**Hand-over note: carton packer, end-of-line stacking**

The customer packs flat-pack furniture. Two people per line lift cartons of up to 30 kg from a roller table on to pallets, and backs are suffering. They want a free-standing, hand-guided lifting arm with a vacuum gripper, so that one person can do it.

- **Cartons:** up to 750 × 690 × 270 mm, down to 400 × 480 mm. Those 600 mm wide and over must also be stood on edge (90 degrees). All are turned a quarter turn either way.
- **Work area:** 3 m from the column, through 300 degrees. Stacks reach 1.6 m. Lifting speed is 0.5 m/s, about 60 lifts an hour.
- **Place:** dry hall with card dust, 3.7 m clear height, 1.2 m square of floor.
- **Moving:** it changes lines weekly by forklift, so no floor fixings. Forks are 125 × 45 mm at 450 mm centres; the truck may take 1,200 kg. At full reach it must resist 1.25 times the worst tipping moment.
- **Parking:** a parked arm must stay put against 80 N at the load.
- **Supply:** compressed air, G1/2, 6 to 7 bar, 600 Nl/min. There is no power socket at the lines.
- **Safety:** suction must hold twice the load (EN 13155). If the air fails, the carton must be down within 5 s, still gripped. If a carton drops off, the gripper must not fly up.

We would sell about 60 a year, each built to order with small changes. The price should be near 26,000 euros, which leaves about 13,000 for parts and labour.

Our works is a steel fabricator with a small machine shop. There is no money for moulds, dies or casting patterns, and nobody on the staff can design or certify electrical controls.

The designer's answer:

### Thirty kilograms at three metres, with nothing bolted down

I allow 30 kg for the gripper, so 60 kg (589 N) hangs at the tip. The lift is capped at 660 N, and that pull is the tipping case.

A single jib with a trolley sweeps its full length on every move. Two folding links bring the load in close. They measure 1,670 and 1,750 mm, a reach of 3,420 mm.

Base and column weigh about 894 kg. Their support lies 515 mm out, so they resist 894 × 0.515 = 460 kg·m. The arm and 660 N at the tip overturn with about 326 kg·m, a ratio of 1.41. The slab is 1,000 × 1,000 × 80 mm, or 628 kg. A 60 mm slab would lose 157 kg and give 1.16, which fails. Steel plate is cheap ballast, and it takes the column's studs directly.

Blocks under the slab leave fork openings of 304 × 85 mm. Four levelling feet stand 470 mm out on both axes. Steady screws in the lip of the skid plate move the support out to 515 mm.

### Hanging the load instead of holding it

A rigid lifting linkage would control the carton better, but its weight sits at the tip. Another 20 kg there brings the ratio down to 460 / 384 = 1.20. Ropes win.

An electric hoist needs a supply that the lines lack and controls that we can't certify. The gripper needs air anyway, so air does everything.

### Fitting 1.8 m of lift into a 1.75 m link

The cylinder lies inside the outer link and pushes a sheave carriage. Between its seat and the tip sheaves there are 1,052 mm. With four rope falls the stroke is 450 mm, and cylinder, rod lock, two sheave sets and travel need 534 + 85 + 224 + 450 = 1,293 mm. Six falls need 384 + 85 + 224 + 300 = 993 mm, which fits.

A 100 mm bore at 5.4 bar gives 7,854 × 0.54 × 0.9 / 6 = 636 N at the ropes. The rated 589 N needs 5.0 bar. Two 4 mm ropes share the load through a rocking equaliser. Their sheaves have a pitch diameter of 104 mm, 26 times the rope, and ball bearings for the steady duty. The sheaves are turned from nylon, since a mould is out of reach.

### Swinging by hand, staying where it is left

Motors on the two swing axes would break the price. Accelerating the hanging 60 kg at 0.5 m/s² takes only 30 N, and the links an estimated 20 N more, so the operator pushes. Both axes run in opposed taper roller bearings.

Springs set a caliper on each axis with 2,400 N, and air frees it. At a friction of 0.4 the shoulder holds 2 × 0.4 × 2,400 × 0.184 = 353 N·m, or 103 N at full reach. The elbow holds 186 N·m, or 106 N. Both use one caliper design.

### Keeping the arm stiff and level

Sag tilts the elbow axis and makes the outer link drift. An aluminium beam of the same section would sag three times as much, so the links are welded steel. The inner beam is 140 × 80 × 4 mm; about 3.7 kN·m at its root gives 60 MPa. A jack screw levels the link on its saddle.

The shoulder spindle takes about 4 kN·m on a 60 mm seat, roughly 190 MPa before the notch effect of its fillet. It is therefore 42CrMo4 with a ground 1.8 mm fillet. A notch factor of about 2.1 makes some 400 MPa there, so its fatigue strength has to be calculated before release. The nose plate under the elbow is 40 mm thick and sees 49 MPa at its root with the rated load.

### Gripping, turning and standing up a carton

Two aluminium bars carry ten 75 mm cups each, and each bar has its own ejector. On leaky card at only 0.2 bar, twenty cups pull 20 × 4,418 × 0.02 = 1,767 N, six times the carton. On edge, at a friction of 0.5, they hold three times its weight.

The bars slide from 580 to 170 mm apart, so the cups cover 740 down to 330 mm. They are clamped by hand.

Tilting by hand would take 294 N × 0.315 m = 93 N·m, or about 230 N on grips 0.4 m away. An 80 mm cylinder does it instead. At 6 bar and the crank's least lever of 51.5 mm it gives 140 N·m after friction; carton and head ask an estimated 103. Throttles set about 30 degrees a second. Roller valves block the tilt when the bars are closer than about 355 mm, because the head would then foul the control box.

The tool turns on a thrust bearing and a bronze bush, with a stop that protects the hoses after 348 degrees.

### When air or carton is lost

A lock valve shuts when the supply fails, and a bleed lowers the load at an estimated 375 mm/s. From the top, a 270 mm carton has (1,830 − 270) / 375 = 4.2 s to fall, and the full 1,800 mm of lift takes 4.8 s. A 14 l receiver, a 2 l reservoir and check valves keep the grip meanwhile.

If the carton drops off, a spring-set rod lock catches the piston rod. I estimate a rise of 0.1 m.

### Sixty a year without tooling

Plates are cut by laser or flame, sections are sawn, and round parts are turned. Thin covers and carriers are folded. Small changes to order alter cuts and lengths, not tools. The seats of the taper roller bearings are ground. The elbow hub is finished by itself and bolted on, so the long inner link never goes on a grinder. Shims take up welding errors at the saddle, axles and pinned forks. Cylinders, valves, ejectors, cups and bearings are bought.

### Air through two turning joints

The main line is 12 × 9 mm tube. It passes the hollow shoulder spindle through a rotary inlet, then a filter. Two hoses loop under the elbow. Coiled hoses follow the lift. At full speed the cylinder takes about 250 Nl/min and the ejectors 240, together 490.

### Building and servicing

Base and column come first, then the shoulder, built on the bench. The inner link is lowered over the saddle and shimmed. The outer link is completed with its elbow hub, lowered on to the nose plate and bolted from below. The tool hangs last and is trimmed level with a shim. Ropes end at screw-on stops under the valve tray, so they are changed by taking off the covers and the pin through their lower eyes.

### Verdict against the brief

**Load and area.** Payload of 30 kg: not shown yet, proof load to follow. The lift's 636 N is only 8% over the rated 589 N, and assumes that friction takes a tenth. The losses in the cylinder and in seven sheaves a rope must be worked out; above 17% the lift needs a larger cylinder. Reach: met, 3,420 mm. Swing: met, 350 degrees. Stack height: missed. The cups travel from 30 to 1,830 mm, but the controls are within reach only while the cups are below about 1,330 mm. Speed of 0.5 m/s: to be tested. Sixty lifts an hour: rope life to be tested.

**Cartons.** Both sizes: met, with 5 mm a side on the largest when the bars are fully spread, and 330 × 427 mm of cups on the smallest when they are closed. Quarter turns: met, 90 degrees either way from the middle of the swivel's 348. Standing on edge: missed by about 4 degrees under power. A full load leans the tool 14 degrees, so 100 degrees of tilt leave the carton at 86, and the operator pushes out the rest. Before release the tilt must reach at least 90 + 14 = 104 degrees, with the cylinder's stroke, the crank's lever and the room for head and carton at the control box worked out for that.

**Place.** Height: met, 3,175 mm over the steel and about 3,310 over the hose loop. Floor: met, 1,060 mm square. Dust: covers and vacuum filters, to be tested.

**Moving.** Forks: met, the openings lie at 464 mm centres and leave at least 82 mm beside each fork. Weight: met at about 1,060 kg, though that overruns my own budget of 925 kg. Tipping: met at 1.41 with the steady screws run down. On the levelling feet alone it is about 1.25, with nothing in hand, so the screws must always be used.

**Parking:** met, 103 N at a friction of 0.4. Below 0.31 it would fail, so pads with card dust on them are to be tested. **Air supply:** flow met at 490 Nl/min; whether the lift still gets its 5.0 bar from a 6 bar supply is to be tested. No electrics are used.

**Safety.** Twice the load: met by calculation, to be tested on the customer's card. Lowering within 5 s, the grip held meanwhile, and the caught gripper: to be tested.

**Price:** not costed. Hand-swung axes, cut and welded steel and bought pneumatics serve it, but parts and labour must still be priced against the 13,000 euros.

The stack height is the main weakness. The handle is fixed to the tool, so the controls are out of reach over the top 500 mm of lift. Layers above about 1.3 m can't be worked from the floor, and closing the shut-off valve on the column is the way to bring a stranded tool down. Before release the grips and controls must go on a handle that can be lowered by 1,830 − 1,330 = 500 mm, clear of the stack and of the carton both flat and on edge, and within the 30 kg allowed for the gripper. Neither this handle nor the larger tilt is in the model yet: it still has the handle fixed to the tool and 100 degrees of tilt.

design.py (build123d, millimetres) builds the pieces and their assembly, and ends with product, the parts list, where each made piece names the folder of its shop programs. Its other words: bodies: what moves as one, the first standing still; joins: how the copies of a body hold; joints: a tree, each at 0 in the pose drawn; stops: copies that meet at the end of a range; loops: pins that close a linkage; couples: gears, screws, belts and cables; followers: pushed along until they touch; springs: their two ends; cables: drawn only; order: each copy with the way it comes from, and how far; show: about six seconds of the product at work; carries: the load of its use; yearly: how many are made in a year; spec: the ratings, loads, sizes and flows of such a product; drives: what moves each axis; tools: tool points with their payload. Part 1 of 5:

FILE: design.py
"""Air-balanced rope manipulator with a two-bar vacuum tool for cartons, on a forklift base."""

import math
from functools import cache

from build123d import *


INNER_REACH, OUTER_REACH = 1670, 1750
ARM_Z = 2880  # datum of both links: the underside of the nose plate
CUP_Z = 930  # datum of the tool: the face of the cups
SHOULDER_ANGLE, ELBOW_ANGLE = 173.5, 132.5
ELBOW_LIMIT, LIFT, FALLS, TILT = 150, 1800, 6, 100
PAYLOAD = 30  # kg

# Threads: metric coarse pitches, and ISO 228 pipe threads as (diameter, pitch)
PITCH = {3: 0.5, 4: 0.7, 5: 0.8, 6: 1, 8: 1.25, 10: 1.5, 12: 1.75, 16: 2, 20: 2.5}
CLEAR = {3: 3.4, 4: 4.5, 5: 5.5, 6: 6.6, 8: 9, 10: 11, 12: 13.5, 16: 17, 20: 22}
G18, G14, G12 = (9.73, 0.907), (13.16, 1.337), (20.96, 1.814)
RIVET_NUT = {5: (7, 12, 5), 6: (9, 14, 6)}  # hole, length, plain part of the bore

SHAFT_FIT, SLIP_FIT, HOUSING_FIT = 0.02, -0.02, -0.02  # bearing seats: m5, g6 under the cone that the nut sets, and N7
SEAT_L, SEAT_RELIEF = 24, 1  # a spindle is that much thinner between its two seats
BUNDLE_D = 11  # three 4 mm tubes in a sheath
MAIN_D = 12  # the main line is 12 x 9 tube
PIN_SHIM = 2  # shims under each clip take up a welded fork that is that much wider or narrower than drawn

# Base and column. The base stands on the lip of its skid plate, or on the steady screws in it. At full reach, without anchors, it holds
# 1.51 to 1.57 times the moment of the rated load, and 1.41 to 1.47 times that of the most that the overload valve lets the lift pull.
BASE, SLAB_Z, SLAB_T = 1000, 95, 80
SKID, SKID_T, SKID_NOTCH, SKID_WINDOW = 1060, 10, 432, 600
STEADIES_AT, ANCHORS_AT = 515, 232  # screws that carry the lip where the feet have levelled it off the floor; holes for M12 floor anchors
BLOCK_H, BLOCK_FACE, CORNER_BLOCK_AT = SLAB_Z - SKID_T, 486, 404
BALLAST, CORNER_BLOCK = (50, 160), (50, 40)
FEET_AT, COLUMN_BOLTS_AT = 470, 250
FOOT_PLATE, FOOT_Z, FOOT_T = 580, SLAB_Z + SLAB_T, 20
COLUMN_D, COLUMN_WALL, COLUMN_Z, COLUMN_TOP = 168, 8, FOOT_Z + FOOT_T, 2715
GUSSET_W, GUSSET_H, GUSSET_T = 185, 260, 10
INLET_Z, INLET_ANGLE = 2570, 135
VALVE_Z, VALVE_ANGLE, VALVE_PAD, VALVE_SCREWS = 1100, 45, (40, 120, 12), 45  # shut-off valve on the far side
RECEIVER_D, RECEIVER_L, RECEIVER_Z, RECEIVER_EAR, RECEIVER_BACK = 140, 1040, 1330, 25, 72  # screwed on behind the column
GROMMETS_Z, GROMMET_D = (965, 2450), 20  # where the main line leaves and enters the column
FLANGE_D, FLANGE_T, FLANGE_PCD = 250, 20, 212

# Shoulder housing; its own heights run down from its top face
BARREL_D, BARREL_TOP, BARREL_L, BARREL_SPIGOT = 140, 2884, 219, 138
BARREL_STEP = COLUMN_TOP + FLANGE_T - BARREL_TOP  # below it the barrel goes into the column flange with 1 mm of room
SHOULDER_BEARING = (60, 110, 23.75, 22, 19)  # 30212: bore, outside, width, cone, cup
SHOULDER_SEATS = (-35.75, -172.25)
DISC_D, DISC_Z, DISC_T, DISC_PCD, DISC_FLANGE_D, DISC_FLANGE_T = 400, 2872, 6, 170, 195, 12
PEG_R, PEG_D, TOOTH_W, TOOTH_T = 140, 16, 8, 25  # the peg is the head of an M10 cap screw; they bear 700 N m
TOOTH_PIN_Z, BRIDGE_Z, BRIDGE_T = 104, (86, 120), 10
STOP_PAD_Z, STOP_PAD = 55, (20, 42, 16.3)  # two rubber pads stop the arm from 1 m/s at the tool with 450 N m
CAP_PCD, CAP_T = 125, 8
SPINDLE_PCD, SPINDLE_L, SPINDLE_THREAD = 124, 234.5, 15
SPINDLE_SHOULDER, SPINDLE_FILLET, CONE_CORNER = -36, 1.8, 2  # the shoulder spindle's upper seat ends in a fillet, which the corner of a 30212 cone clears
SHOULDER_TAB, ELBOW_TAB, KEYWAY_L = (8, 27.5), (6, 20), 16  # DIN 5406 inner tabs: width, distance from the axis
AIR_STEM_GROOVES, AIR_STEM_TAIL, AIR_STEM_FLATS, CAP_HOLE = (15, 22), -32, (17, 8), 21  # the stem floats in the cap's hole

# Inner link, from the shoulder axis and ARM_Z
SADDLE_Z, SADDLE_T, SADDLE_W, RIB_T = 28, 20, 76, 12
SADDLE_IN = SADDLE_W - 2 * RIB_T
PIVOT, CLAMPS, JACK_X, JACK_Z, JACK_BAR = (207, 41), ((-55, 93), (-18, 93), (19, 93)), -88, 205, (40, 25)
RIB_FILLET = 30  # where the saddle's ribs run under the beam
BEAM_W, BEAM_H, BEAM_WALL, BEAM_Z, BEAM_X, BEAM_END = 80, 140, 4, 63, 186, 1422
BEAM_R, ROOT_PLATE_T, ROOT_PLATE_IN, WELD_GAP = 8, 6, 5, 0.2  # the root plate is set into the beam, to leave a land for its seam
CHEEK_T, NOSE_CHEEK_T, NOSE_X = 8, 6, 1050
NOSE_T, NOSE_TAIL, NOSE_W = 40, 1320, (104, 132, 152)  # widths at its tail, root and hub; 49 MPa at the root with 30 kg at full reach
NOSE_LUG, NOSE_LUG_Z, NOSE_LUG_ANGLE = (145, 30, 8), 27, -25  # its reach from the elbow axis, width and thickness
BELLY_L, BELLY_ANGLE = 240, 13
BUMPER_X, BUMPER_W = 1012, 30
PAD_X, PAD_D, PAD_GAP, LINING_T = 184, 29.8, 1, 9
CALIPER_X, CALIPER_W, CALIPER_Z, CALIPER_SLOT = (157, 345), 54, (-34, 20), (206, -14, 4)
CALIPER_PIVOT, CALIPER_SPAN = (322, -7), CALIPER_W + 2
BRAKE_D, BRAKE_BORE, BRAKE_L, BRAKE_NOSE, BRAKE_ROD_Z = 72, 63, 52, (36, 1.5), 5
JAW_T = CALIPER_SLOT[1] - CALIPER_Z[0]
VALVE_BOLTS, VALVE_BRACKET_Y = ((440, 28), (475, 28)), 30
FILTER_AT, WHISTLE_AT, TEE_AT = (680, 95), (370, 140), (765, 135)  # on the far side
FILTER_BOLTS, SMALL_BOLTS = 20, 12
HOSE_CLAMPS, HOSE_PITCH, HOSE_D = ((860, 115), (970, 115)), 40, 16  # on the far side
HUB_D, HUB_H, HUB_SEATS = 104, 125, (45.75, 94.25)
HUB_SPIGOT, HUB_FOOT, HUB_PCD = 100, (138, 16), 122  # the foot is a flange: diameter, height
NOSE_BORE = HUB_SPIGOT + 0.4
ELBOW_DISC_D, ELBOW_DISC_Z, HUB_COLLAR, COLLAR_PCD, ELBOW_PAD_R = 226, 112, (132, 12), 118, 97  # under the head
ELBOW_BEARING = (45, 85, 20.75, 19, 16)  # 30209
STOP_D, BUFFER_D, BUFFER_H = 22, 60, 60  # the buffer stops the outer link from 1 m/s at its tip with 350 N m
CAP_RING = (80, 2.5, 4)  # O-ring of the hub cap: bore, cord, height

# Outer link, from the elbow axis and ARM_Z
SPINE_W, SPINE_T, TOP_T, SPINE_TOP, SPINE_HEM, SPINE_LOW = 140, 4, 3, 292, 158, 138
SPINE_IN = SPINE_W - 2 * SPINE_T
NECK_X, NECK_LOW, NECK_TOP, KNEE, TIP_X = 125, 65, 202, (330, 570), (1742, 1778)
NECK_RISE = ((385, NECK_LOW), (573, SPINE_HEM))  # the lower edge of the spine, from the neck to the cover
HEAD_Z, HEAD_TOP, HEAD_T = 130, 210, 8
HEAD_OUTLINE = ((-115, 40), (-10, 92), (55, 92), (NECK_X, SPINE_W / 2))
BOSS_D, BOSS_BORE, BOSS_PCD, ELBOW_SPINDLE_L, ELBOW_THREAD = 90, 55, 73, 199, 14.5
BOSS_BEVEL = (3, 5)  # takes the boss's upper seam, which is dressed flush under the spindle's flange
HEAD_LAPS, FLOOR_T, FLOOR_END, SLING_Z = (60, 100), 6, 300, 52  # the lower and the upper head plate run that far along the spine
LIFT_X, LIFT_Z, BULKHEAD_T, LIFT_BOLTS = 590, 230, 10, 44.5
SEAT_PLATE_T, BALL_SEAT_H, BALL_SEAT_R = 12, 8, 17  # DIN 6319 washers let the cylinder swing 2 degrees and shift 2 mm, into line with the rails
BULKHEAD_X = LIFT_X - SEAT_PLATE_T - BALL_SEAT_H - BULKHEAD_T
STROKE, LIFT_BORE = LIFT // FALLS, 100
LIFT_COVER, LIFT_PISTON, ROD_LOCK_L, ROD_LOCK_PORT = 32, 20, 85, (45, 12, -55)
ROPE_D, SHEAVE_R, SHEAVE_RIM, SHEAVE_W, SHEAVE_PITCH, AXLE_D = 4, 52, 56, 11, 12, 17
RACE_Z, RACE_W, RACE_D, SPACER_D, SNAP_GROOVE = 1.5, 7, 30, 21, (31, 1.3)  # 6903 bearing in each sheave
AXLE_L, AXLE_SHIM = SPINE_IN - 2, 1  # shims take up what the welded spine leaves at each end
AXLE_BOSS, AXLE_BOSS_D, ROD_HOLE, CARRIAGE_W, SHOE_T = 17, 56, 30, 40, 4
FIXED_X, CARRIAGE_X, TIP_AXLE_X = 1125, 1395, OUTER_REACH - SHEAVE_R
THIMBLE_R, THIMBLE_Z, ROPE_STOP_L = 15, 7, 30
FIXED_Y, MOVING_Y, TIP_Y = 17.5, 23.5, 8.5  # inner faces of the first sheaves
RAIL_X, RAIL_L, RAIL_W, RAIL_GAP = 1190, 410, 5, 25.5
COVER_X, COVER_LOW, COVER_TIP, COVER_T = (575, 1155, 1698), 35, 122, 1.2
COVER_SCREWS, COVER_SCREW_Z = ((770, 1075), (1215, 1565)), 149
TIP_SCREWS = ((1708, -45), (1708, 45))
TANK_EYE, TANK_Z, TANK_FOOT_X, DRAIN_X = (470, 170), 92, 855, 530
LOOP_CLAMP_AT, LOOP_PITCH, LOOP_SLOPE, LOOP_CLAMP_H, HOSE_TAB = (500, 37), 27, 18, 26, (24, 6)  # sends both hoses down, under the elbow's stop
TRAY_X, TRAY_Z, TRAY_T, MANIFOLD_X, RELAY_X = (835, 1135), 140, 5, 960, 1065
TRAY_WINDOWS, LOCK_PILOT_Y = ((905, 60), (1015, 60)), -14
TIP_FLOOR_X, TIP_FLOOR_T, GUIDE_H, GUIDE_BOLTS = (1702, 1772), 6, 40, ((-32, -14), (-32, 14))
GUIDE_HOLE, BELL_R, BELL_H = 9, 70, 28  # bell mouths lay the ropes round that radius, to 23 degrees out of plumb
TOP_UNIONS, LOW_UNIONS = ((-35, -48), (0, 40), (0, -40)), ((40, 40), (-40, 0), (40, 0))  # wide coil first

# Swivel, from the rope line and CUP_Z
YOKE_Z, YOKE_T = 1000, 8
SWIVEL_THREAD, SWIVEL_KEYWAY_L, TAB_T, SWIVEL_TAB = 28, 21, 1, (5, 3.3)  # DIN 462 inner tab: width, distance from the axis
CLEVIS_W, CLEVIS_GAP, CLEVIS_THROAT = 24, 12.3, 29
CLEVIS_PIN_Z, EQUALISER, ROPE_PIN_Z, ROPE_EYES = 48, (12, 30, 46), 72, 17.5  # from the top of the yoke, inside the coils
CLEVIS_PIN_D, ROPE_PIN_D = 12, 8
SWIVEL_D, SWIVEL_Z, SWIVEL_H, SWIVEL_PCD, OIL_PLUG_Z = 66, 903, 42, 50, 26
YAW_PEG_R, YAW_PEG_ANGLE, YAW_PEG_D, FINGER_Z = 28, 125, 3, 950

# Tool, from the stem and CUP_Z
STEM, STEM_Z, STEM_TOP, EYE_Z = 30, 210, 820, 165
HANGER, HANGER_SCREWS, TRIM_T = (54, 120, 10), (20, 44), 8  # the trim shim sets the rope line over the empty tool's centre of mass
TRIM_L = 104  # either way up, the shim ends under the 6 mm seam between neck and hanger
TILT_Z, CRANK, PIN_D, CRANK_GAP, CRANK_T = 180, (57, 58), 16, 34, 6
CRANK_EAR = (8, 2.5, 37)  # widths at root and tip, and length; the taper passes under the control box at full tilt
TILT_ANCHOR, TILT_BORE, TILT_STROKE = (78, 570), 80, 125
TILT_PORT_FACE, TILT_PORT_DEPTH, THROTTLE_THREAD = 45, 10, 8  # ISO 228 G1/4 ports, each with a throttle
BOX_W, BOX_H, BOX_D, BOX_PLATE_T, LID_H = 190, 235, 70, 4, 22
BOX_Z = 242
ISLAND_ROWS, ISLAND_BOLTS, BOX_COLUMNS, BOX_ROWS = (-48, 48), 82, (-65, -39, -13, 13, 39, 65), (23, 49)
REAR_ROWS, REAR_WINDOW = (-19, 0, 19), (48, 46, 58)  # hoses to the head leave by the back of the box
STRUT_Z, STRUT_S, STRUT_T, RAIL_SLEEVE_D = 490, 470, 5, 12

# Handle frame: x across, y down its slope from the hinge bolt, z toward the operator
HANDLE_Z, HANDLE_SLOPE = 760, 30
HANDLE_RAIL, HANDLE_RAIL_X, HANDLE_L, HANDLE_BAR_T, HANDLE_HUB_X = 20, 82, 510, 12, (58, 92)
SPACER_STEP = (HANGER[0] - STEM) / 2 + 1  # the hinge's spacers are thinner beside the stem pad
GRIP_X, GRIP_OUT, GRIP_TOP, SHELF_T, ARM_PLATE_X = 220, 64, 205, 5, -165
GRIP_THREADS = ((8, 18), (10, 22))  # size and depth at a grip's top and at its foot
PANEL_Y, PANEL_H, PANEL_T, PANEL_BOLTS = (190, 350), 22, 1.5, (210, 330)
GAUGES, INDICATOR, DIAL_Y, SCALE_D = ((33, 228), (0, 305)), (-33, 225), 425, 115
TICKS, TICK_R = 36, (44, 48, 54)  # long ticks start at the first radius, short ones at the second
BUTTON_BOXES, BUTTON_BOLTS, BUTTON_PORT, PLATE_T = ((0, 132), (140, 110), (140, 352)), 28, (26, -30), 3
LEVER_VALVE_AT, PENDANT_AT, SHELF_BOLTS = (-128, 35), (-222, 80), 30

# Suction head; a bar's own x points toward the stem
BAR_X, BAR_TRAVEL = 290, 205
BAR_L, BAR_W, BAR_H, BAR_WALL, BAR_R, BAR_CAP_T = 400, 120, 40, 6, 8, 3
CUP_D, CUP_H, CUP_PITCH, CUP_ROWS = 75, 32, 88, 42.5
BAR_TOP, BAR_PAD_T = CUP_H + BAR_H, 10
GUIDE, GUIDE_L, SLIDE, SLIDE_L, SLIDE_Z = 40, 260, 35, 310, 98
STOP_SLOT_X, STOP_SLOT_W, ARM_CAP_T = -37.5, 11, 6
ARM_CAP_LAND, CAM_ROOM = 4, 3  # the cap stands over the carrier for its seam, and clear of the cam that passes under it
CARRIER_X, CARRIER_Y, CARRIER_H, CARRIER_T, CARRIER_FOOT = (-45, 25), 45, 48, 3, 40
CARRIER_FEET, CARRIER_PITCH, CARRIER_TOP = (-10, 70), 40, BAR_TOP + BAR_PAD_T + CARRIER_H + CARRIER_T
EJECTOR_Y, EJECTOR_BOLTS, VACUUM_PORT, CLAMP_X = -135, 48, (-20, 150), -42
INTERLOCK_X, INTERLOCK_BOLTS, ROLLER_R = 39, (12, 9), 5
CAM_X, CAM_W, CAM_H, CAM_RAMP = (34, 142), 16, 6, 30
ROLLER_LIFT, ROLLER_TRAVEL, INTERLOCK_SHIM = 4, 7, 2  # the valve shuts at 1.5; its shim is picked from 0 to 4, so that the cam lifts the roller by 4
CARTON = (750, 690, 270)

X, Y, Z = Vector(1, 0, 0), Vector(0, 1, 0), Vector(0, 0, 1)
UP = (Align.CENTER, Align.CENTER, Align.MIN)
SIDES = (-1, 1)


def at(x=0, y=0, z=0, way=Z, ahead=None):
    """A place whose z points along way."""
    return Plane((x, y, z), x_dir=ahead or (Y if abs(way.X) > 0.9 else X), z_dir=way).location


def upright(y, thickness):
    """Stands a flat piece along a link, from y to y + thickness."""
    return at(0, y + thickness, 0, -Y)


def pair(y, thickness):
    return [upright(-y - thickness, thickness), upright(y, thickness)]


def turn(angle):
    return Rot(0, 0, angle)


def circle(pcd, count, start=0):
    return [(pcd / 2 * math.cos(a := math.radians(start + 360 * k / count)), pcd / 2 * math.sin(a)) for k in range(count)]


def corners(a, b, x=0, y=0):
    return [(x + i * a, y + j * b) for i in SIDES for j in SIDES]


def mirrored(*points):
    """A half outline above the x axis, with its other half."""
    return [*points, *[(p[0], -p[1], *p[2:]) for p in points[::-1] if p[1]]]


def outline(*points, plane=Plane.XY):
    """A closed sketch through (x, y) or (x, y, corner radius)."""
    area = sum(a[0] * b[1] - b[0] * a[1] for a, b in zip(points, points[1:] + points[:1]))
    with BuildSketch(plane) as sketch:
        Polygon(*[p[:2] for p in points[:: 1 if area > 0 else -1]], align=None)
        for p in points:
            if len(p) > 2:
                fillet(sketch.vertices().sort_by_distance((*p[:2], 0))[0], p[2])
    return sketch.sketch


def half_section(*points):
    """The sketch of a round piece, as (radius, z)."""
    return outline(*points, plane=Plane.XZ)


def folded(path, thickness, radius, plane):
    """The section of a sheet that lies to the left of path, bent to an inside radius."""
    points = [Vector(*p) for p in path]
    normals = [Z.cross(b - a).normalized() for a, b in zip(points, points[1:])]
    right, left = [], []
    for k, p in enumerate(points):
        a, b = normals[max(k - 1, 0)], normals[min(k, len(normals) - 1)]
        q, bend = p + (a + b) * thickness / (1 + a.dot(b)), a.cross(b).Z
        radii = [(radius + thickness,), (radius,)][:: 1 if bend > 0 else -1] if abs(bend) > 1e-6 else [(), ()]
        right.append((p.X, p.Y, *radii[0]))
        left.append((q.X, q.Y, *radii[1]))
    return outline(*right, *left[::-1], plane=plane)


def tube_section(width, height, wall, radius):
    with BuildSketch() as sketch:
        RectangleRounded(width, height, radius)
        RectangleRounded(width - 2 * wall, height - 2 * wall, radius - wall, mode=Mode.SUBTRACT)
    return sketch.sketch


def block(xs, ys, zs, mode=Mode.ADD):
    with Locations((xs[0], ys[0], zs[0])):
        Box(xs[1] - xs[0], ys[1] - ys[0], zs[1] - zs[0], align=Align.MIN, mode=mode)


def bosses(d, length, points, way=Z, mode=Mode.ADD):
    with Locations(*[at(*p, way=way) for p in points]):
        Cylinder(d / 2, length, align=UP, mode=mode)


def holes(d, depth, points, way=Z):
    bosses(d, depth, points, way, Mode.SUBTRACT)


def tap_drill(d, pitch):
    return round(d - pitch, 1) if d - pitch < 13 else math.ceil(2 * (d - pitch)) / 2


def tapped(d, depth, points, way=Z, pitch=None):
    """Blind threads, with the tap drill three pitches deeper."""
    pitch = pitch or PITCH[d]
    holes(d, depth, points, way)
    holes(tap_drill(d, pitch), depth + 3 * pitch, points, way)


def hexagon(across_flats, z0, z1, mode=Mode.ADD):
    with BuildSketch(Plane.XY.offset(z0)) as sketch:
        RegularPolygon(across_flats / 2, 6, major_radius=False)
    extrude(sketch.sketch, z1 - z0, mode=mode)


def keyway(tab, end, length=KEYWAY_L):
    """The slot for a tab washer, from the end of a spindle."""
    with BuildSketch(Plane.YZ.offset(tab[1] - 0.5)) as sketch:
        SlotCenterPoint((0, end), (0, end + length), tab[0] + 0.2)
    return sketch.sketch


def ports(table):
    """Push-in fittings of a bought unit, each (mouth, way out, hose diameter); that of a bundle has a socket for each tube."""
    for mouth, way, d in table.values():
        bosses(d + 5, 16, [mouth], -way)
        if d == BUNDLE_D:
            with Locations(at(*mouth, way=-way)):
                holes(4, 12, circle(5.2, 3))


# Frames of the links, and places worked out from the sizes
WORLD = Location()
INNER = Pos(0, 0, ARM_Z) * turn(SHOULDER_ANGLE)
HUB = INNER * Pos(INNER_REACH, 0, 0)
OUTER = HUB * turn(ELBOW_ANGLE)
TIP = OUTER * Pos(OUTER_REACH, 0, 0)
HANGER_Y = STEM / 2 + HANGER[2] + TRIM_T
ROPE_LINE = Pos(TIP.position.X, TIP.position.Y, CUP_Z)
TOOL = ROPE_LINE * Pos(0, -HANGER_Y - HANGER[2] / 2, 0)
YOKE = ROPE_LINE * Pos(0, 0, YOKE_Z) * turn(SHOULDER_ANGLE + ELBOW_ANGLE)
HANDLE_FRAME = Pos(0, 0, HANDLE_Z) * Rot(HANDLE_SLOPE - 90, 0, 0)
HANDLE = TOOL * HANDLE_FRAME
BARS = [TOOL * turn(a) * Pos(-BAR_X, 0, 0) for a in (0, 180)]
STRUT = (HANDLE_FRAME * Pos(0, STRUT_S, 0)).position - Vector(0, 0, STRUT_Z)
CRANK_PIN = (CRANK[0], TILT_Z + CRANK[1])
RAM = Vector(0, *CRANK_PIN) - Vector(0, *TILT_ANCHOR)  # from the tilt cylinder's eye to the crank pin
TOP_ARM = Vector(ARM_PLATE_X + HANDLE_HUB_X[1], 120)
CUPS = [(s * CUP_ROWS, k * CUP_PITCH) for s in SIDES for k in range(-2, 3)]
CARRIER_BOLTS = corners(CARRIER_PITCH / 2, CARRIER_FEET[1], CARRIER_FEET[0])
PISTON_L = DISC_Z - ARM_Z - PAD_GAP - LINING_T - CALIPER_Z[0] - BRAKE_ROD_Z
ELBOW_CALIPER_AT = (ELBOW_PAD_R - PAD_X, 0, ELBOW_DISC_Z + DISC_T + DISC_Z - ARM_Z - PAD_GAP)  # it lies upside down
ELBOW_PIVOT = (ELBOW_CALIPER_AT[0] + CALIPER_PIVOT[0], ELBOW_CALIPER_AT[2] - CALIPER_PIVOT[1])
STOP_R = (SPINE_W + BUFFER_D) / 2 / math.sin(math.radians(ELBOW_LIMIT))
TILT_FORK, CALIPER_FORK = CRANK_GAP + 2 * CRANK_T, CALIPER_SPAN + 2 * CHEEK_T
TILT_GRIP, CALIPER_GRIP = (fork + PIN_SHIM + 0.2 for fork in (TILT_FORK, CALIPER_FORK))
BRIDGE_GAP = TILT_FORK - 2 * BRIDGE_T
LIFT_L = 2 * LIFT_COVER + LIFT_PISTON + STROKE
FIXED_PLANES, MOVING_PLANES = ([first + k * SHEAVE_PITCH for k in range(FALLS // 2)] for first in (FIXED_Y, MOVING_Y))
RACE_FACE = RACE_Z + RACE_W
DEAD_ENDS = [(FIXED_X - THIMBLE_R - 0.2, s * (FIXED_PLANES[-1] + RACE_FACE + THIMBLE_Z)) for s in SIDES]
STEADIES = circle(2 * STEADIES_AT, 4)
GUIDE_HOLES = [(0, s * (TIP_Y + SHEAVE_W / 2)) for s in SIDES]
RECEIVER_EARS = [(-RECEIVER_BACK, 0, z) for z in (-RECEIVER_EAR, RECEIVER_L + RECEIVER_EAR)]
INTERLOCK_HOLES = [(INTERLOCK_BOLTS[0], s * INTERLOCK_BOLTS[1] - GUIDE / 2) for s in SIDES]
SLIDE_STOP_X = BAR_X + STOP_SLOT_X - STOP_SLOT_W / 2 + 5
SHELF_HOLES = [(LEVER_VALVE_AT[0], LEVER_VALVE_AT[1] + s * SHELF_BOLTS) for s in SIDES] + [(PENDANT_AT[0] + s * SHELF_BOLTS, PENDANT_AT[1] + 20) for s in SIDES]
TRAY_BOLTS = [(TANK_FOOT_X, -22), (TANK_FOOT_X, 22), (MANIFOLD_X, -38), (MANIFOLD_X, 10), (RELAY_X, -18), (RELAY_X, 56)]


# ---------------------------------------------------------------- base and column


@cache
def make_base_slab():
    with BuildPart() as slab:
        with BuildSketch():
            RectangleRounded(BASE, BASE, 45)
        extrude(amount=SLAB_T)
        tapped(20, 40, [(*p, SLAB_T) for p in corners(COLUMN_BOLTS_AT, COLUMN_BOLTS_AT)], -Z)
        tapped(20, 45, corners(FEET_AT, FEET_AT))
    return slab.part


@cache
def make_skid_plate():
    edge, notch = SKID / 2, SKID_NOTCH
    with BuildPart() as plate:
        extrude(outline(*mirrored((edge, notch, 5), (notch, notch, 5), (notch, edge, 5), (-notch, edge, 5), (-notch, notch, 5), (-edge, notch, 5))), SKID_T)
        with BuildSketch():
            RectangleRounded(SKID_WINDOW, SKID_WINDOW, 40)  # the torch's way to the inner seams of the blocks
        extrude(amount=SKID_T, mode=Mode.SUBTRACT)
        holes(12, SKID_T, STEADIES)  # M12
        holes(14, SKID_T, corners(STEADIES_AT, ANCHORS_AT) + corners(ANCHORS_AT, STEADIES_AT))
    return plate.part


@cache
def make_ballast_block():
    with BuildPart() as bar:
        Box(*BALLAST, BLOCK_H, align=UP)
    return bar.part


@cache
def make_corner_block():
    with BuildPart() as bar:
        Box(*CORNER_BLOCK, BLOCK_H, align=UP)
    return bar.part


@cache
def make_foot_plate():
    with BuildPart() as plate:
        with BuildSketch():
            RectangleRounded(FOOT_PLATE, FOOT_PLATE, 30)
        extrude(amount=FOOT_T)
        holes(CLEAR[20], FOOT_T, corners(COLUMN_BOLTS_AT, COLUMN_BOLTS_AT) + circle(2 * COLUMN_BOLTS_AT, 4))
        holes(125, FOOT_T, [(0, 0)])  # drains the column
    return plate.part


@cache
def make_column():
    with BuildPart() as tube:
        with BuildSketch():
            Circle(COLUMN_D / 2)
            Circle(COLUMN_D / 2 - COLUMN_WALL, mode=Mode.SUBTRACT)
        extrude(amount=COLUMN_TOP - COLUMN_Z)
        holes(G12[0], 12, [(COLUMN_D / 2, 0, INLET_Z - COLUMN_Z)], -X)  # air inlet, ISO 228 G1/2
        with Locations(turn(VALVE_ANGLE - INLET_ANGLE)):
            holes(GROMMET_D, 12, [(COLUMN_D / 2, 0, z - COLUMN_Z) for z in GROMMETS_Z], -X)
    return tube.part


@cache
def make_valve_pad():
    with BuildPart() as pad:
        Box(*VALVE_PAD, align=UP)
        holes(5, VALVE_PAD[2], [(0, s * VALVE_SCREWS) for s in SIDES])  # M5
    return pad.part


@cache
def make_receiver_pad():
    width, _, thickness = VALVE_PAD
    with BuildPart() as pad:
        Box(width, width, thickness, align=UP)
        holes(8, thickness, [(0, 0)])  # M8
    return pad.part


@cache
def make_gusset():
    with BuildPart() as plate:
        extrude(outline((12, 0), (GUSSET_W, 0), (GUSSET_W, 12, 5), (40, GUSSET_H, 15), (0, GUSSET_H), (0, 12)), GUSSET_T)
        holes(22, GUSSET_T, [(32, GUSSET_H - 50)])  # for a sling hook
    return plate.part


@cache
def make_flange():
    with BuildPart() as plate:
        Cylinder(FLANGE_D / 2, FLANGE_T, align=UP)
        holes(BARREL_D + 0.2, FLANGE_T, [(0, 0)])
        holes(CLEAR[12], FLANGE_T, circle(FLANGE_PCD, 8, 22.5))
    return plate.part


# ---------------------------------------------------------------- shoulder


@cache
def make_shoulder_barrel():
    r, seat, low, (upper, lower) = BARREL_D / 2, (SHOULDER_BEARING[1] + HOUSING_FIT) / 2, -BARREL_L, SHOULDER_SEATS
    spigot, step = BARREL_SPIGOT / 2, BARREL_STEP
    with BuildPart() as barrel:
        revolve(half_section((seat + 1, 0), (r - 1, 0), (r, -1), (r, step + 1), (spigot, step), (spigot, low + 1), (spigot - 1, low), (seat + 1, low), (seat, low + 1),
                             (seat, lower), (50, lower), (50, upper), (seat, upper), (seat, -1)))
        tapped(6, 14, [(*p, low) for p in circle(CAP_PCD, 4, 45)])
    return barrel.part


@cache
def make_disc_flange():
    with BuildPart() as plate:
        Cylinder(DISC_FLANGE_D / 2, DISC_FLANGE_T, align=UP)
        holes(BARREL_D + 0.2, DISC_FLANGE_T, [(0, 0)])
        holes(8, DISC_FLANGE_T, circle(DISC_PCD, 6, 30))
    return plate.part


@cache
def make_brake_disc():
    with BuildPart() as disc:
        Cylinder(DISC_D / 2, DISC_T, align=UP)
        holes(BARREL_D + 0.6, DISC_T, [(0, 0)])
        holes(CLEAR[8], DISC_T, circle(DISC_PCD, 6, 30))
        holes(10.5, DISC_T, circle(2 * PEG_R, 12))  # places for stop pegs
    return disc.part


@cache
def make_stop_tooth():
    """Hangs on a pin between two rubber pads, which take the knock when it meets the peg."""
    half = [(TOOTH_W / 2, 1), (TOOTH_W / 2, 12, 1.5), (10, 20, 4), (10, BRIDGE_Z[0] - 4, 4), (16, BRIDGE_Z[0] + 4, 4), (16, BRIDGE_Z[1], 8)]
    with BuildPart() as tooth:
        extrude(outline(*half, *[(-x, *rest) for x, *rest in half[::-1]]), TOOTH_T)
        holes(PIN_D, TOOTH_T, [(0, TOOTH_PIN_Z)])
    return tooth.part


@cache
def make_stop_bridge():
    with BuildPart() as plate:
        block((-SADDLE_IN / 2, SADDLE_IN / 2), BRIDGE_Z, (0, BRIDGE_T))
        holes(PIN_D, BRIDGE_T, [(0, TOOTH_PIN_Z)])
    return plate.part


@cache
def make_housing_cap():
    r, spigot, bore = BARREL_SPIGOT / 2, SHOULDER_BEARING[1] / 2 - 0.05, CAP_HOLE / 2
    with BuildPart() as cap:
        revolve(half_section((bore + 0.5, -CAP_T), (r - 0.5, -CAP_T), (r, 0.5 - CAP_T), (r, 0), (spigot, 0), (spigot, 3.5), (spigot - 0.5, 4),
                             (bore + 0.5, 4), (bore, 3.5), (bore, 0.5 - CAP_T)))
        holes(CLEAR[6], CAP_T, circle(CAP_PCD, 4, 45), -Z)
    return cap.part


@cache
def make_air_stem():
    """The rotary air inlet: it stands still, and the spindle turns on its two O-rings. The spindle centres it before its nut is tightened."""
    tail, (flats, flats_l) = AIR_STEM_TAIL, AIR_STEM_FLATS
    with BuildPart() as stem:  # M20 x 1.5 outside, ISO 228 G1/4 inside
        revolve(half_section((5, 28), (9, 28), (9.92, 26), (9.92, 3), (13, 3), (13, 0), (10, 0), (10, tail + 1), (9, tail), (5, tail)))
        for z in AIR_STEM_GROOVES:
            revolve(half_section((8.3, z - 1.325), (11, z - 1.325), (11, z + 1.325), (8.3, z + 1.325)), mode=Mode.SUBTRACT)
        with Locations(*[(0, s * (flats / 2 + 2), tail) for s in SIDES]):
            Box(20, 4, flats_l, align=UP, mode=Mode.SUBTRACT)  # for a spanner
        tapped(G14[0], 10, [(0, 0, tail)], pitch=G14[1])
    return stem.part


def spindle_seats(bore, shoulder, relief, radius=0):
    """A spindle's profile from its shoulder down to the thread relief: a tight seat, a thinner shank and a sliding seat."""
    tight, shank, slip = ((bore + fit) / 2 for fit in (SHAFT_FIT, -SEAT_RELIEF, SLIP_FIT))
    corner = (tight, shoulder, radius) if radius else (tight, shoulder)
    return [corner, (tight, shoulder - SEAT_L), (shank, shoulder - SEAT_L), (shank, relief + 4 + SEAT_L), (slip, relief + 4 + SEAT_L), (slip, relief + 4)]


@cache
def make_shoulder_spindle():
    seat, low, relief = SHOULDER_BEARING[0] / 2, -SPINDLE_L, SPINDLE_THREAD - SPINDLE_L
    with BuildPart() as spindle:  # M60 x 2 below, ISO 228 G1/2 on top
        revolve(half_section((9.75, 15), (19, 15), (20, 14), (20, 0), (74, 0), (75, -1), (75, -17), (74, -18), (37.5, -18), (37.5, SPINDLE_SHOULDER + 2), (36.5, SPINDLE_SHOULDER),
                             *spindle_seats(2 * seat, SPINDLE_SHOULDER, relief, SPINDLE_FILLET), (seat - 1.5, relief + 4), (seat - 1.5, relief), (seat, relief), (seat, low + 1.5), (seat - 1.5, low),
                             (10.7, low), (10, low + 2), (10, low + 26), (8.5, low + 26), (8.5, -110.75), (9.75, -110)))
        holes(G12[0], 14, [(0, 0, 15)], -Z)
        extrude(keyway(SHOULDER_TAB, low), 5, mode=Mode.SUBTRACT)
        holes(12, 18, circle(SPINDLE_PCD, 6), -Z)
    return spindle.part


@cache
def make_saddle_plate():
    with BuildPart() as plate:
        with BuildSketch():
            Circle(100)
            Rectangle(PEG_R - 20, SADDLE_IN, align=(Align.MIN, Align.CENTER))
            with Locations((JACK_X, 0)):
                Circle(18)
        extrude(amount=SADDLE_T)
        holes(40.4, SADDLE_T, [(0, 0)])
        holes(CLEAR[12], SADDLE_T, circle(SPINDLE_PCD, 6))
        holes(12, SADDLE_T, [(JACK_X, 0)])  # M12 for the jack screw
    return plate.part


@cache
def make_saddle_rib():
    top = SADDLE_Z + SADDLE_T
    with BuildPart() as rib:
        extrude(outline((-77, top), (97, top), (97, 23, 6), (232, 23, 12), (232, 60, 6), (166, 60, RIB_FILLET), (166, BRIDGE_Z[1], 2), (-77, BRIDGE_Z[1], 15)), RIB_T)
        holes(CLEAR[16], RIB_T, [PIVOT])
        holes(16, RIB_T, CLAMPS)  # M16
    return rib.part


@cache
def make_pivot_spacer():
    with BuildPart() as tube:
        Cylinder(12.5, SADDLE_IN, align=UP)
        holes(CLEAR[16], BEAM_W, [(0, 0)])
    return tube.part


# ---------------------------------------------------------------- inner link


@cache
def make_inner_beam():
    def wall(x, z):
        return x, -BEAM_W / 2, z - BEAM_Z - BEAM_H / 2

    with BuildPart() as beam:
        extrude(Plane.YZ.offset(BEAM_X) * tube_section(BEAM_W, BEAM_H, BEAM_WALL, BEAM_R), BEAM_END - BEAM_X)
        holes(RIVET_NUT[6][0], BEAM_WALL, [wall(*p) for p in HOSE_CLAMPS], Y)
        holes(RIVET_NUT[6][0], BEAM_WALL, [wall(FILTER_AT[0] + s * FILTER_BOLTS, FILTER_AT[1]) for s in SIDES], Y)
        holes(RIVET_NUT[5][0], BEAM_WALL, [wall(x + s * SMALL_BOLTS, z) for x, z in (WHISTLE_AT, TEE_AT) for s in SIDES], Y)
    return beam.part


@cache
def make_root_plate():
    """Welded all round into the beam's root, it keeps the section square when the folded arm twists the beam."""
    inset = BEAM_WALL + WELD_GAP
    with BuildPart() as plate:
        with BuildSketch():
            RectangleRounded(BEAM_W - 2 * inset, BEAM_H - 2 * inset, BEAM_R - BEAM_WALL)
        extrude(amount=ROOT_PLATE_T)
    return plate.part


@cache
def make_root_cheek():
    """Three M16 at 210 N m clamp it to the saddle on bare faces. They grip with 42 kN at a friction of 0.2; the arm asks 13.6 kN of them."""
    with BuildPart() as cheek:
        extrude(outline((-108, 62, 10), (105, 62, 60), (190, 10, 30), (230, 10, 25), (262, 72, 10), (330, 72, 8), (330, 194, 8),
                        (30, 194, 260), (-85, 250, 15), (-108, 250, 8)), CHEEK_T)
        holes(CLEAR[16], CHEEK_T, [PIVOT])
        with BuildSketch():
            with Locations(*CLAMPS):
                SlotCenterToCenter(5, CLEAR[16], rotation=90)  # play for levelling
        extrude(amount=CHEEK_T, mode=Mode.SUBTRACT)
    return cheek.part


@cache
def make_jack_bar():
    with BuildPart() as bar:
        Box(JACK_BAR[0], BEAM_W, JACK_BAR[1], align=UP)
        holes(CLEAR[12], JACK_BAR[1], [(0, 0)])
    return bar.part


@cache
def make_rear_plate():
    with BuildPart() as plate:
        Box(BEAM_W, 95, 6, align=(Align.CENTER, Align.MAX, Align.MIN))
    return plate.part


@cache
def make_nose_cheek():
    """Stands on the nose plate, welded through along its top and down its tail."""
    end = BEAM_END + CHEEK_T
    with BuildPart() as cheek:
        extrude(outline((NOSE_X, BEAM_Z, 5), (NOSE_TAIL, 0), (NOSE_TAIL, NOSE_T), (end, NOSE_T), (end, 195, 5), (1170, 195, 20), (NOSE_X, 125, 10)), NOSE_CHEEK_T)
    return cheek.part


def nose_outline():
    (tail, root, hub), root_x = (w / 2 for w in NOSE_W), BEAM_END + CHEEK_T - INNER_REACH
    return outline(*mirrored((NOSE_TAIL - INNER_REACH, tail, 4), (root_x, root, 200), (-40, hub, 200), (hub, hub, hub - 6)))


@cache
def make_nose_lug():
    reach, width, thickness = NOSE_LUG
    eye = circle(2 * reach - width, 1, NOSE_LUG_ANGLE)
    with BuildPart() as lug:
        with BuildSketch():
            with Locations(*circle(reach, 1, NOSE_LUG_ANGLE)):
                SlotOverall(reach, width, rotation=NOSE_LUG_ANGLE)
        extrude(amount=thickness)
        extrude(nose_outline(), thickness, mode=Mode.SUBTRACT)
        holes(12, thickness, eye)  # for a lashing strap
    return lug.part


@cache
def make_nose_plate():
    with BuildPart() as plate:
        extrude(nose_outline(), NOSE_T)
        holes(NOSE_BORE, NOSE_T, [(0, 0)])
        holes(CLEAR[8], NOSE_T, circle(HUB_PCD, 8, 22.5))
    return plate.part


@cache
def make_end_plate():
    with BuildPart() as plate:
        Box(BEAM_W, BEAM_Z + BEAM_H - NOSE_T, CHEEK_T, align=(Align.CENTER, Align.MIN, Align.MIN))
    return plate.part


@cache
def make_belly_plate():
    with BuildPart() as plate:
        Box(BELLY_L, BEAM_W, 4, align=(Align.MAX, Align.CENTER, Align.MIN))
    return plate.part


@cache
def make_elbow_hub():
    """Finished by itself and bolted on to the nose plate; its collar carries the brake disc."""
    r, spigot, seat, (lower, upper) = HUB_D / 2, HUB_SPIGOT / 2, (ELBOW_BEARING[1] + HOUSING_FIT) / 2, HUB_SEATS
    foot, foot_top, collar, collar_z = HUB_FOOT[0] / 2, NOSE_T + HUB_FOOT[1], HUB_COLLAR[0] / 2, ELBOW_DISC_Z - HUB_COLLAR[1]
    with BuildPart() as hub:
        revolve(half_section((seat + 1, 0), (spigot - 1, 0), (spigot, 1), (spigot, NOSE_T), (foot, NOSE_T), (foot, foot_top), (r, foot_top),
                             (r, collar_z), (collar, collar_z), (collar, ELBOW_DISC_Z), (r, ELBOW_DISC_Z), (r, HUB_H - 1), (r - 1, HUB_H), (seat + 1, HUB_H),
                             (seat, HUB_H - 1), (seat, upper), (38, upper), (38, lower), (seat, lower), (seat, 1)))
        holes(8, HUB_FOOT[1], [(*p, NOSE_T) for p in circle(HUB_PCD, 8, 22.5)])  # M8
        holes(6, HUB_COLLAR[1], [(*p, collar_z) for p in circle(COLLAR_PCD, 6)])  # M6
    return hub.part


@cache
def make_elbow_disc():
    with BuildPart() as disc:
        Cylinder(ELBOW_DISC_D / 2, DISC_T, align=UP)
        holes(HUB_D + 0.6, DISC_T, [(0, 0)])
        holes(CLEAR[6], DISC_T, circle(COLLAR_PCD, 6))
    return disc.part


@cache
def make_hub_cap():
    """Slides into the hub, where its O-ring holds it; a blade goes under the step of its rim."""
    spigot, root, z = ELBOW_BEARING[1] / 2 - 0.15, CAP_RING[0] / 2 + 0.5, CAP_RING[2]
    with BuildPart() as cap:
        revolve(half_section((0, 9), (spigot - 0.7, 9), (spigot, 7), (spigot, 0), (45, 0), (45, -1.5), (48, -1.5), (48, -3), (47, -4), (26, -4), (26, -34), (21, -39), (0, -39)))
        revolve(half_section((root, z - 1.6), (spigot, z - 1.6), (spigot, z + 1.6), (root, z + 1.6)), mode=Mode.SUBTRACT)
    return cap.part


@cache
def make_elbow_stop():
    with BuildPart() as peg:  # welded on the nose plate, inside the buffer
        Cylinder(STOP_D / 2, BUFFER_H, align=UP)
    return peg.part


@cache
def make_caliper_lug():
    with BuildPart() as lug:
        extrude(outline((288, BEAM_Z), (288, -25, 8), (348, -25, 15), (365, BEAM_Z)), CHEEK_T)
        holes(PIN_D, CHEEK_T, [CALIPER_PIVOT])
    return lug.part


@cache
def make_caliper():
    half, (throat, low, high) = CALIPER_W / 2, CALIPER_SLOT
    with BuildPart() as body:
        block(CALIPER_X, (-half, half), CALIPER_Z)
        block((CALIPER_X[0], throat), (-half, half), (low, high), Mode.SUBTRACT)
        holes(high - low, CALIPER_W, [(throat, -half, (low + high) / 2)], Y)
        holes(PAD_D + 0.2, high + 3 - CALIPER_Z[0], [(PAD_X, 0, CALIPER_Z[0])])
        holes(BRAKE_NOSE[0], JAW_T, [(PAD_X, 0, CALIPER_Z[0])])  # M36 x 1.5
        holes(PIN_D, CALIPER_W, [(CALIPER_PIVOT[0], -half, CALIPER_PIVOT[1])], Y)
    return body.part


def brake_pad(length):
    r = PAD_D / 2
    return half_section((0, 0), (r - 0.5, 0), (r, 0.5), (r, length - 0.5), (r - 0.5, length), (0, length))


@cache
def make_brake_lining():
    with BuildPart() as pad:
        revolve(brake_pad(LINING_T))
    return pad.part


@cache
def make_pad_piston():
    with BuildPart() as piston:  # M8 through
        revolve(brake_pad(PISTON_L))
        holes(8, PISTON_L, [(0, 0)])
    return piston.part


@cache
def make_valve_bracket():
    with BuildPart() as plate:
        extrude(outline((380, BEAM_Z), (380, 22, 10), (482, -18, 15), (500, -10, 8), (500, BEAM_Z)), 6)
        holes(CLEAR[5], 6, VALVE_BOLTS)
    return plate.part


@cache
def make_bumper():
    with BuildPart() as strip:
        with BuildSketch():
            RectangleRounded(BUMPER_W, BEAM_H - 18, 3)
        extrude(amount=6)
    return strip.part


# ---------------------------------------------------------------- outer link


@cache
def make_spine_side():
    with BuildPart() as side:
        extrude(outline((NECK_X, NECK_LOW), (*NECK_RISE[0], 60), NECK_RISE[1], (COVER_X[0] + 2, SPINE_LOW, 3), (COVER_X[2], SPINE_LOW, 3),
                        (COVER_X[2], SPINE_HEM), (TIP_X[1], SPINE_HEM, 3), (TIP_X[0], SPINE_TOP, 4), (KNEE[1], SPINE_TOP, 10), (KNEE[0], NECK_TOP, 6), (NECK_X, NECK_TOP)), SPINE_T)
        extrude(outline((185, 90, 8), (280, 90, 8), (305, 165, 8), (185, 165, 8)), SPINE_T, mode=Mode.SUBTRACT)  # window to the brake
        holes(10.5, SPINE_T, [(FIXED_X, LIFT_Z), (TIP_AXLE_X, LIFT_Z)])
        holes(CLEAR[12], SPINE_T, [TANK_EYE])
        holes(4, SPINE_T, [(x, COVER_SCREW_Z) for row in COVER_SCREWS for x in row])
    return side.part


@cache
def make_spine_top():
    path = [(TIP_X[0] - 4, SPINE_TOP), (KNEE[1], SPINE_TOP), (KNEE[0], NECK_TOP), (NECK_X, NECK_TOP)]
    slope = (Vector(KNEE[1], 0, SPINE_TOP) - Vector(KNEE[0], 0, NECK_TOP)).normalized()
    with BuildPart() as top:
        extrude(folded(path, TOP_T, 6, Plane.XZ), SPINE_IN / 2, both=True)
        with BuildSketch(Plane((KNEE[1], 0, SPINE_TOP), x_dir=slope, z_dir=slope.cross(Y))):
            with Locations(((LIFT_Z + TOP_T / 2 - SPINE_TOP) / slope.Z, 0)):
                SlotOverall(74, 18)  # driver's way to the screw of the ball seat
        extrude(amount=-TOP_T, mode=Mode.SUBTRACT)
        holes(3, TOP_T, [(*p, SPINE_TOP) for p in TIP_SCREWS], -Z)
        holes(8, TOP_T, [(FIXED_X, 0, SPINE_TOP)], -Z)  # for the pin that clocks the fixed axle
    return top.part


def head_outline(lap):
    return outline(*mirrored(*[(*p, 6) for p in HEAD_OUTLINE[:-1]], HEAD_OUTLINE[-1], (NECK_X, SPINE_IN / 2), (NECK_X + lap, SPINE_IN / 2)))


@cache
def make_head_plate():
    with BuildPart() as plate:
        extrude(head_outline(HEAD_LAPS[1]), HEAD_T)
        holes(BOSS_D + 0.2, HEAD_T, [(0, 0)])
    return plate.part


@cache
def make_head_fork():
    """The lower head plate; the elbow's caliper stands between its prongs."""
    with BuildPart() as plate:
        extrude(head_outline(HEAD_LAPS[0]), HEAD_T)
        holes(BOSS_D + 0.2, HEAD_T, [(0, 0)])
        with BuildSketch():
            with Locations((HUB_COLLAR[0] / 2, 0)):
                RectangleRounded(FLOOR_END, CALIPER_W + 6, 5, align=(Align.MIN, Align.CENTER))
        extrude(amount=HEAD_T, mode=Mode.SUBTRACT)
    return plate.part


@cache
def make_head_skirt():
    with BuildPart() as skirt:
        extrude(folded([*HEAD_OUTLINE[::-1], (HEAD_OUTLINE[0][0], 0)], 3, 3, Plane.XY), (HEAD_TOP - HEAD_Z) / 2 - HEAD_T, both=True)
    return skirt.part

@cache
def make_head_boss():
    r, bore, h = BOSS_D / 2, BOSS_BORE / 2, HEAD_TOP - HEAD_Z
    with BuildPart() as boss:  # its bore is finished after welding
        revolve(half_section((bore + 1, 0), (r - 1, 0), (r, 1), (r, h - BOSS_BEVEL[1]), (r - BOSS_BEVEL[0], h), (bore + 1, h), (bore, h - 1), (bore, 1)))
        tapped(8, 16, [(*p, h) for p in circle(BOSS_PCD, 6)], -Z)
    return boss.part


@cache
def make_elbow_spindle():
    r, shank, seat, low = BOSS_D / 2, BOSS_BORE / 2 - 0.02, ELBOW_BEARING[0] / 2, -ELBOW_SPINDLE_L
    relief, shoulder = low + ELBOW_THREAD, HUB_SEATS[1] + ELBOW_BEARING[2] - HEAD_TOP
    with BuildPart() as spindle:  # M45 x 1.5 below
        revolve(half_section((0, SLING_Z + 14), (23, SLING_Z + 14), (28, SLING_Z + 9), (28, 14), (r - 1, 14), (r, 13), (r, 0), (shank, 0), (shank, shoulder + 2), (26.7, shoulder),
                             *spindle_seats(2 * seat, shoulder, relief), (seat - 1.2, relief + 4), (seat - 1.2, relief), (seat, relief), (seat, low + 1.2), (seat - 1.2, low), (0, low)))
        holes(CLEAR[8], 14, circle(BOSS_PCD, 6))
        holes(9.97, BOSS_D, [(0, -r, SLING_Z)], Y)
        extrude(keyway(ELBOW_TAB, low), 5, mode=Mode.SUBTRACT)
    return spindle.part


@cache
def make_neck_floor():
    with BuildPart() as plate:
        block((NECK_X, FLOOR_END), (-SPINE_W / 2, SPINE_W / 2), (0, FLOOR_T))
    return plate.part


@cache
def make_hose_tab():
    (x, z), half, ((x0, z0), (x1, z1)) = LOOP_CLAMP_AT, HOSE_TAB[0] / 2, NECK_RISE
    edge = [(u, z0 + (u - x0) * (z1 - z0) / (x1 - x0)) for u in (x + half, x - half)]
    with BuildPart() as tab:
        extrude(outline((x - half, z - 16, 6), (x + half, z - 16, 6), *edge), HOSE_TAB[1])
        holes(6, HOSE_TAB[1], [LOOP_CLAMP_AT])  # M6
    return tab.part


@cache
def make_neck_lug():
    x, z = ELBOW_PIVOT
    with BuildPart() as lug:
        extrude(outline((x - 30, NECK_LOW), (x + 30, NECK_LOW), (x + 17, z + 18, 15), (x - 17, z + 18, 15)), CHEEK_T)
        holes(PIN_D, CHEEK_T, [ELBOW_PIVOT])
    return lug.part


@cache
def make_bulkhead():
    with BuildPart() as plate:
        block((-SPINE_IN / 2, SPINE_IN / 2), (-50, 50), (0, BULKHEAD_T))
        holes(16, BULKHEAD_T, [(0, 0)])
    return plate.part


@cache
def make_seat_plate():
    """Bears the cylinder on one ball seat, so that the rails alone set the line of its rod. The seat's screw is tightened last, with the rod drawn in."""
    with BuildPart() as plate:  # ISO 15552 pattern for a 100 mm bore
        with BuildSketch():
            RectangleRounded(110, 110, 10)
            with PolarLocations(58, 4):
                Circle(32, mode=Mode.SUBTRACT)
        extrude(amount=SEAT_PLATE_T)
        holes(CLEAR[10], SEAT_PLATE_T, corners(LIFT_BOLTS, LIFT_BOLTS))
        holes(12, SEAT_PLATE_T, [(0, 0)])  # M12
    return plate.part


@cache
def make_guide_rail():
    with BuildPart() as rail:
        Box(RAIL_L, RAIL_W, 10, align=(Align.MIN, Align.CENTER, Align.CENTER))
    return rail.part


@cache
def make_valve_tray():
    with BuildPart() as plate:
        block(TRAY_X, (-SPINE_IN / 2, SPINE_IN / 2), (0, TRAY_T))
        with BuildSketch():
            for x, length in TRAY_WINDOWS:
                with Locations((x, 0)):
                    RectangleRounded(length, SPINE_IN - 28, 10)
        extrude(amount=TRAY_T, mode=Mode.SUBTRACT)
        holes(16, TRAY_T, [(MANIFOLD_X, LOCK_PILOT_Y)])
        holes(5, TRAY_T, TRAY_BOLTS)
        holes(ROPE_D + 2, TRAY_T, DEAD_ENDS)
    return plate.part


@cache
def make_tip_floor():
    with BuildPart() as plate:
        block([x - OUTER_REACH for x in TIP_FLOOR_X], (-SPINE_IN / 2, SPINE_IN / 2), (0, TIP_FLOOR_T))
        with BuildSketch():
            SlotCenterToCenter(2 * TIP_Y + SHEAVE_W, 22, rotation=90)
        extrude(amount=TIP_FLOOR_T, mode=Mode.SUBTRACT)
        holes(6, TIP_FLOOR_T, GUIDE_BOLTS)
        holes(16, TIP_FLOOR_T, TOP_UNIONS[:1])
        holes(12, TIP_FLOOR_T, TOP_UNIONS[1:])
    return plate.part


@cache
def make_rope_guide():
    with BuildPart() as guide:
        block((-46, 20), (-27, 27), (0, GUIDE_H))
        for x, y in GUIDE_HOLES:
            with BuildSketch(Plane.XZ.offset(-y)):
                Polygon((0, 0), (BELL_R, 0), (BELL_R, BELL_H), (GUIDE_HOLE / 2, BELL_H), (GUIDE_HOLE / 2, GUIDE_H), (0, GUIDE_H), align=None)
                with Locations((GUIDE_HOLE / 2 + BELL_R, BELL_H)):
                    Circle(BELL_R, mode=Mode.SUBTRACT)
            revolve(axis=Axis((x, y, 0), Z), mode=Mode.SUBTRACT)
        holes(CLEAR[6], GUIDE_H, GUIDE_BOLTS)
    return guide.part


@cache
def make_fixed_axle():
    """The piston rod passes through its middle with 2.5 mm of room; a pin up through the spine's top keeps the hole in line."""
    r, end, hub, boss, shoulder = AXLE_D / 2, AXLE_L / 2, SPACER_D / 2, AXLE_BOSS_D / 2, FIXED_Y + RACE_Z
    with BuildPart() as axle:
        revolve(half_section((0, -end), (r - 0.5, -end), (r, 0.5 - end), (r, -shoulder), (hub, -shoulder), (hub, -AXLE_BOSS), (boss, -AXLE_BOSS),
                             (boss, AXLE_BOSS), (hub, AXLE_BOSS), (hub, shoulder), (r, shoulder), (r, end - 0.5), (r - 0.5, end), (0, end)))
        holes(ROD_HOLE, AXLE_BOSS_D, [(-boss, 0, 0)], X)
        holes(5.97, boss, [(0, -boss, 0)], Y)
        for side in SIDES:
            tapped(10, 18, [(0, 0, side * end)], -side * Z)
    return axle.part


def plain_axle(end):
    r = AXLE_D / 2
    return half_section((0, -end), (r - 0.5, -end), (r, 0.5 - end), (r, end - 0.5), (r - 0.5, end), (0, end))


@cache
def make_tip_axle():
    end = AXLE_L / 2
    with BuildPart() as axle:
        revolve(plain_axle(end))
        for side in SIDES:
            tapped(10, 18, [(0, 0, side * end)], -side * Z)
    return axle.part


@cache
def make_carriage_axle():
    with BuildPart() as axle:
        revolve(plain_axle(AXLE_L / 2))
    return axle.part


@cache
def make_carriage():
    half = CARRIAGE_W / 2
    with BuildPart() as body:
        block((-55, 20), (-half, half), (-half, half))
        holes(AXLE_D - 0.03, CARRIAGE_W, [(0, -half, 0)], Y)
        tapped(20, 30, [(-55, 0, 0)], X, 1.5)  # for the piston rod, M20 x 1.5
    return body.part


@cache
def make_guide_shoe():
    with BuildPart() as shoe:  # the side of the spine keeps it on its axle
        Box(50, RAIL_GAP - 0.5, SHOE_T, align=UP)
        holes(AXLE_D - 0.03, SHOE_T, [(0, 0)])
    return shoe.part


def rope_groove(pitch_radius, rim, z):
    """A 34 degree groove with a round root for the rope."""
    root, lean = ROPE_D / 2 + 0.2, math.radians(17)
    apex = pitch_radius + 0.2 - root / math.sin(lean)
    half = (rim + 1 - apex) * math.tan(lean)
    return half_section((rim + 1, z - half), (apex, z, root), (rim + 1, z + half))


@cache
def make_sheave():
    seat, face = RACE_D / 2 - 0.045, RACE_Z + RACE_W
    groove, lip = SNAP_GROOVE[0] / 2, face + SNAP_GROOVE[1]
    with BuildPart() as sheave:  # a shoulder and a snap ring hold its 6903 bearing
        revolve(half_section((13.5, 0), (SHEAVE_RIM - 0.5, 0), (SHEAVE_RIM, 0.5), (SHEAVE_RIM, SHEAVE_W - 0.5), (SHEAVE_RIM - 0.5, SHEAVE_W), (seat + 0.4, SHEAVE_W),
                             (seat, SHEAVE_W - 0.4), (seat, lip), (groove, lip), (groove, face), (seat, face), (seat, RACE_Z), (13.5, RACE_Z)))
        revolve(rope_groove(SHEAVE_R, SHEAVE_RIM, SHEAVE_W / 2), mode=Mode.SUBTRACT)
    return sheave.part
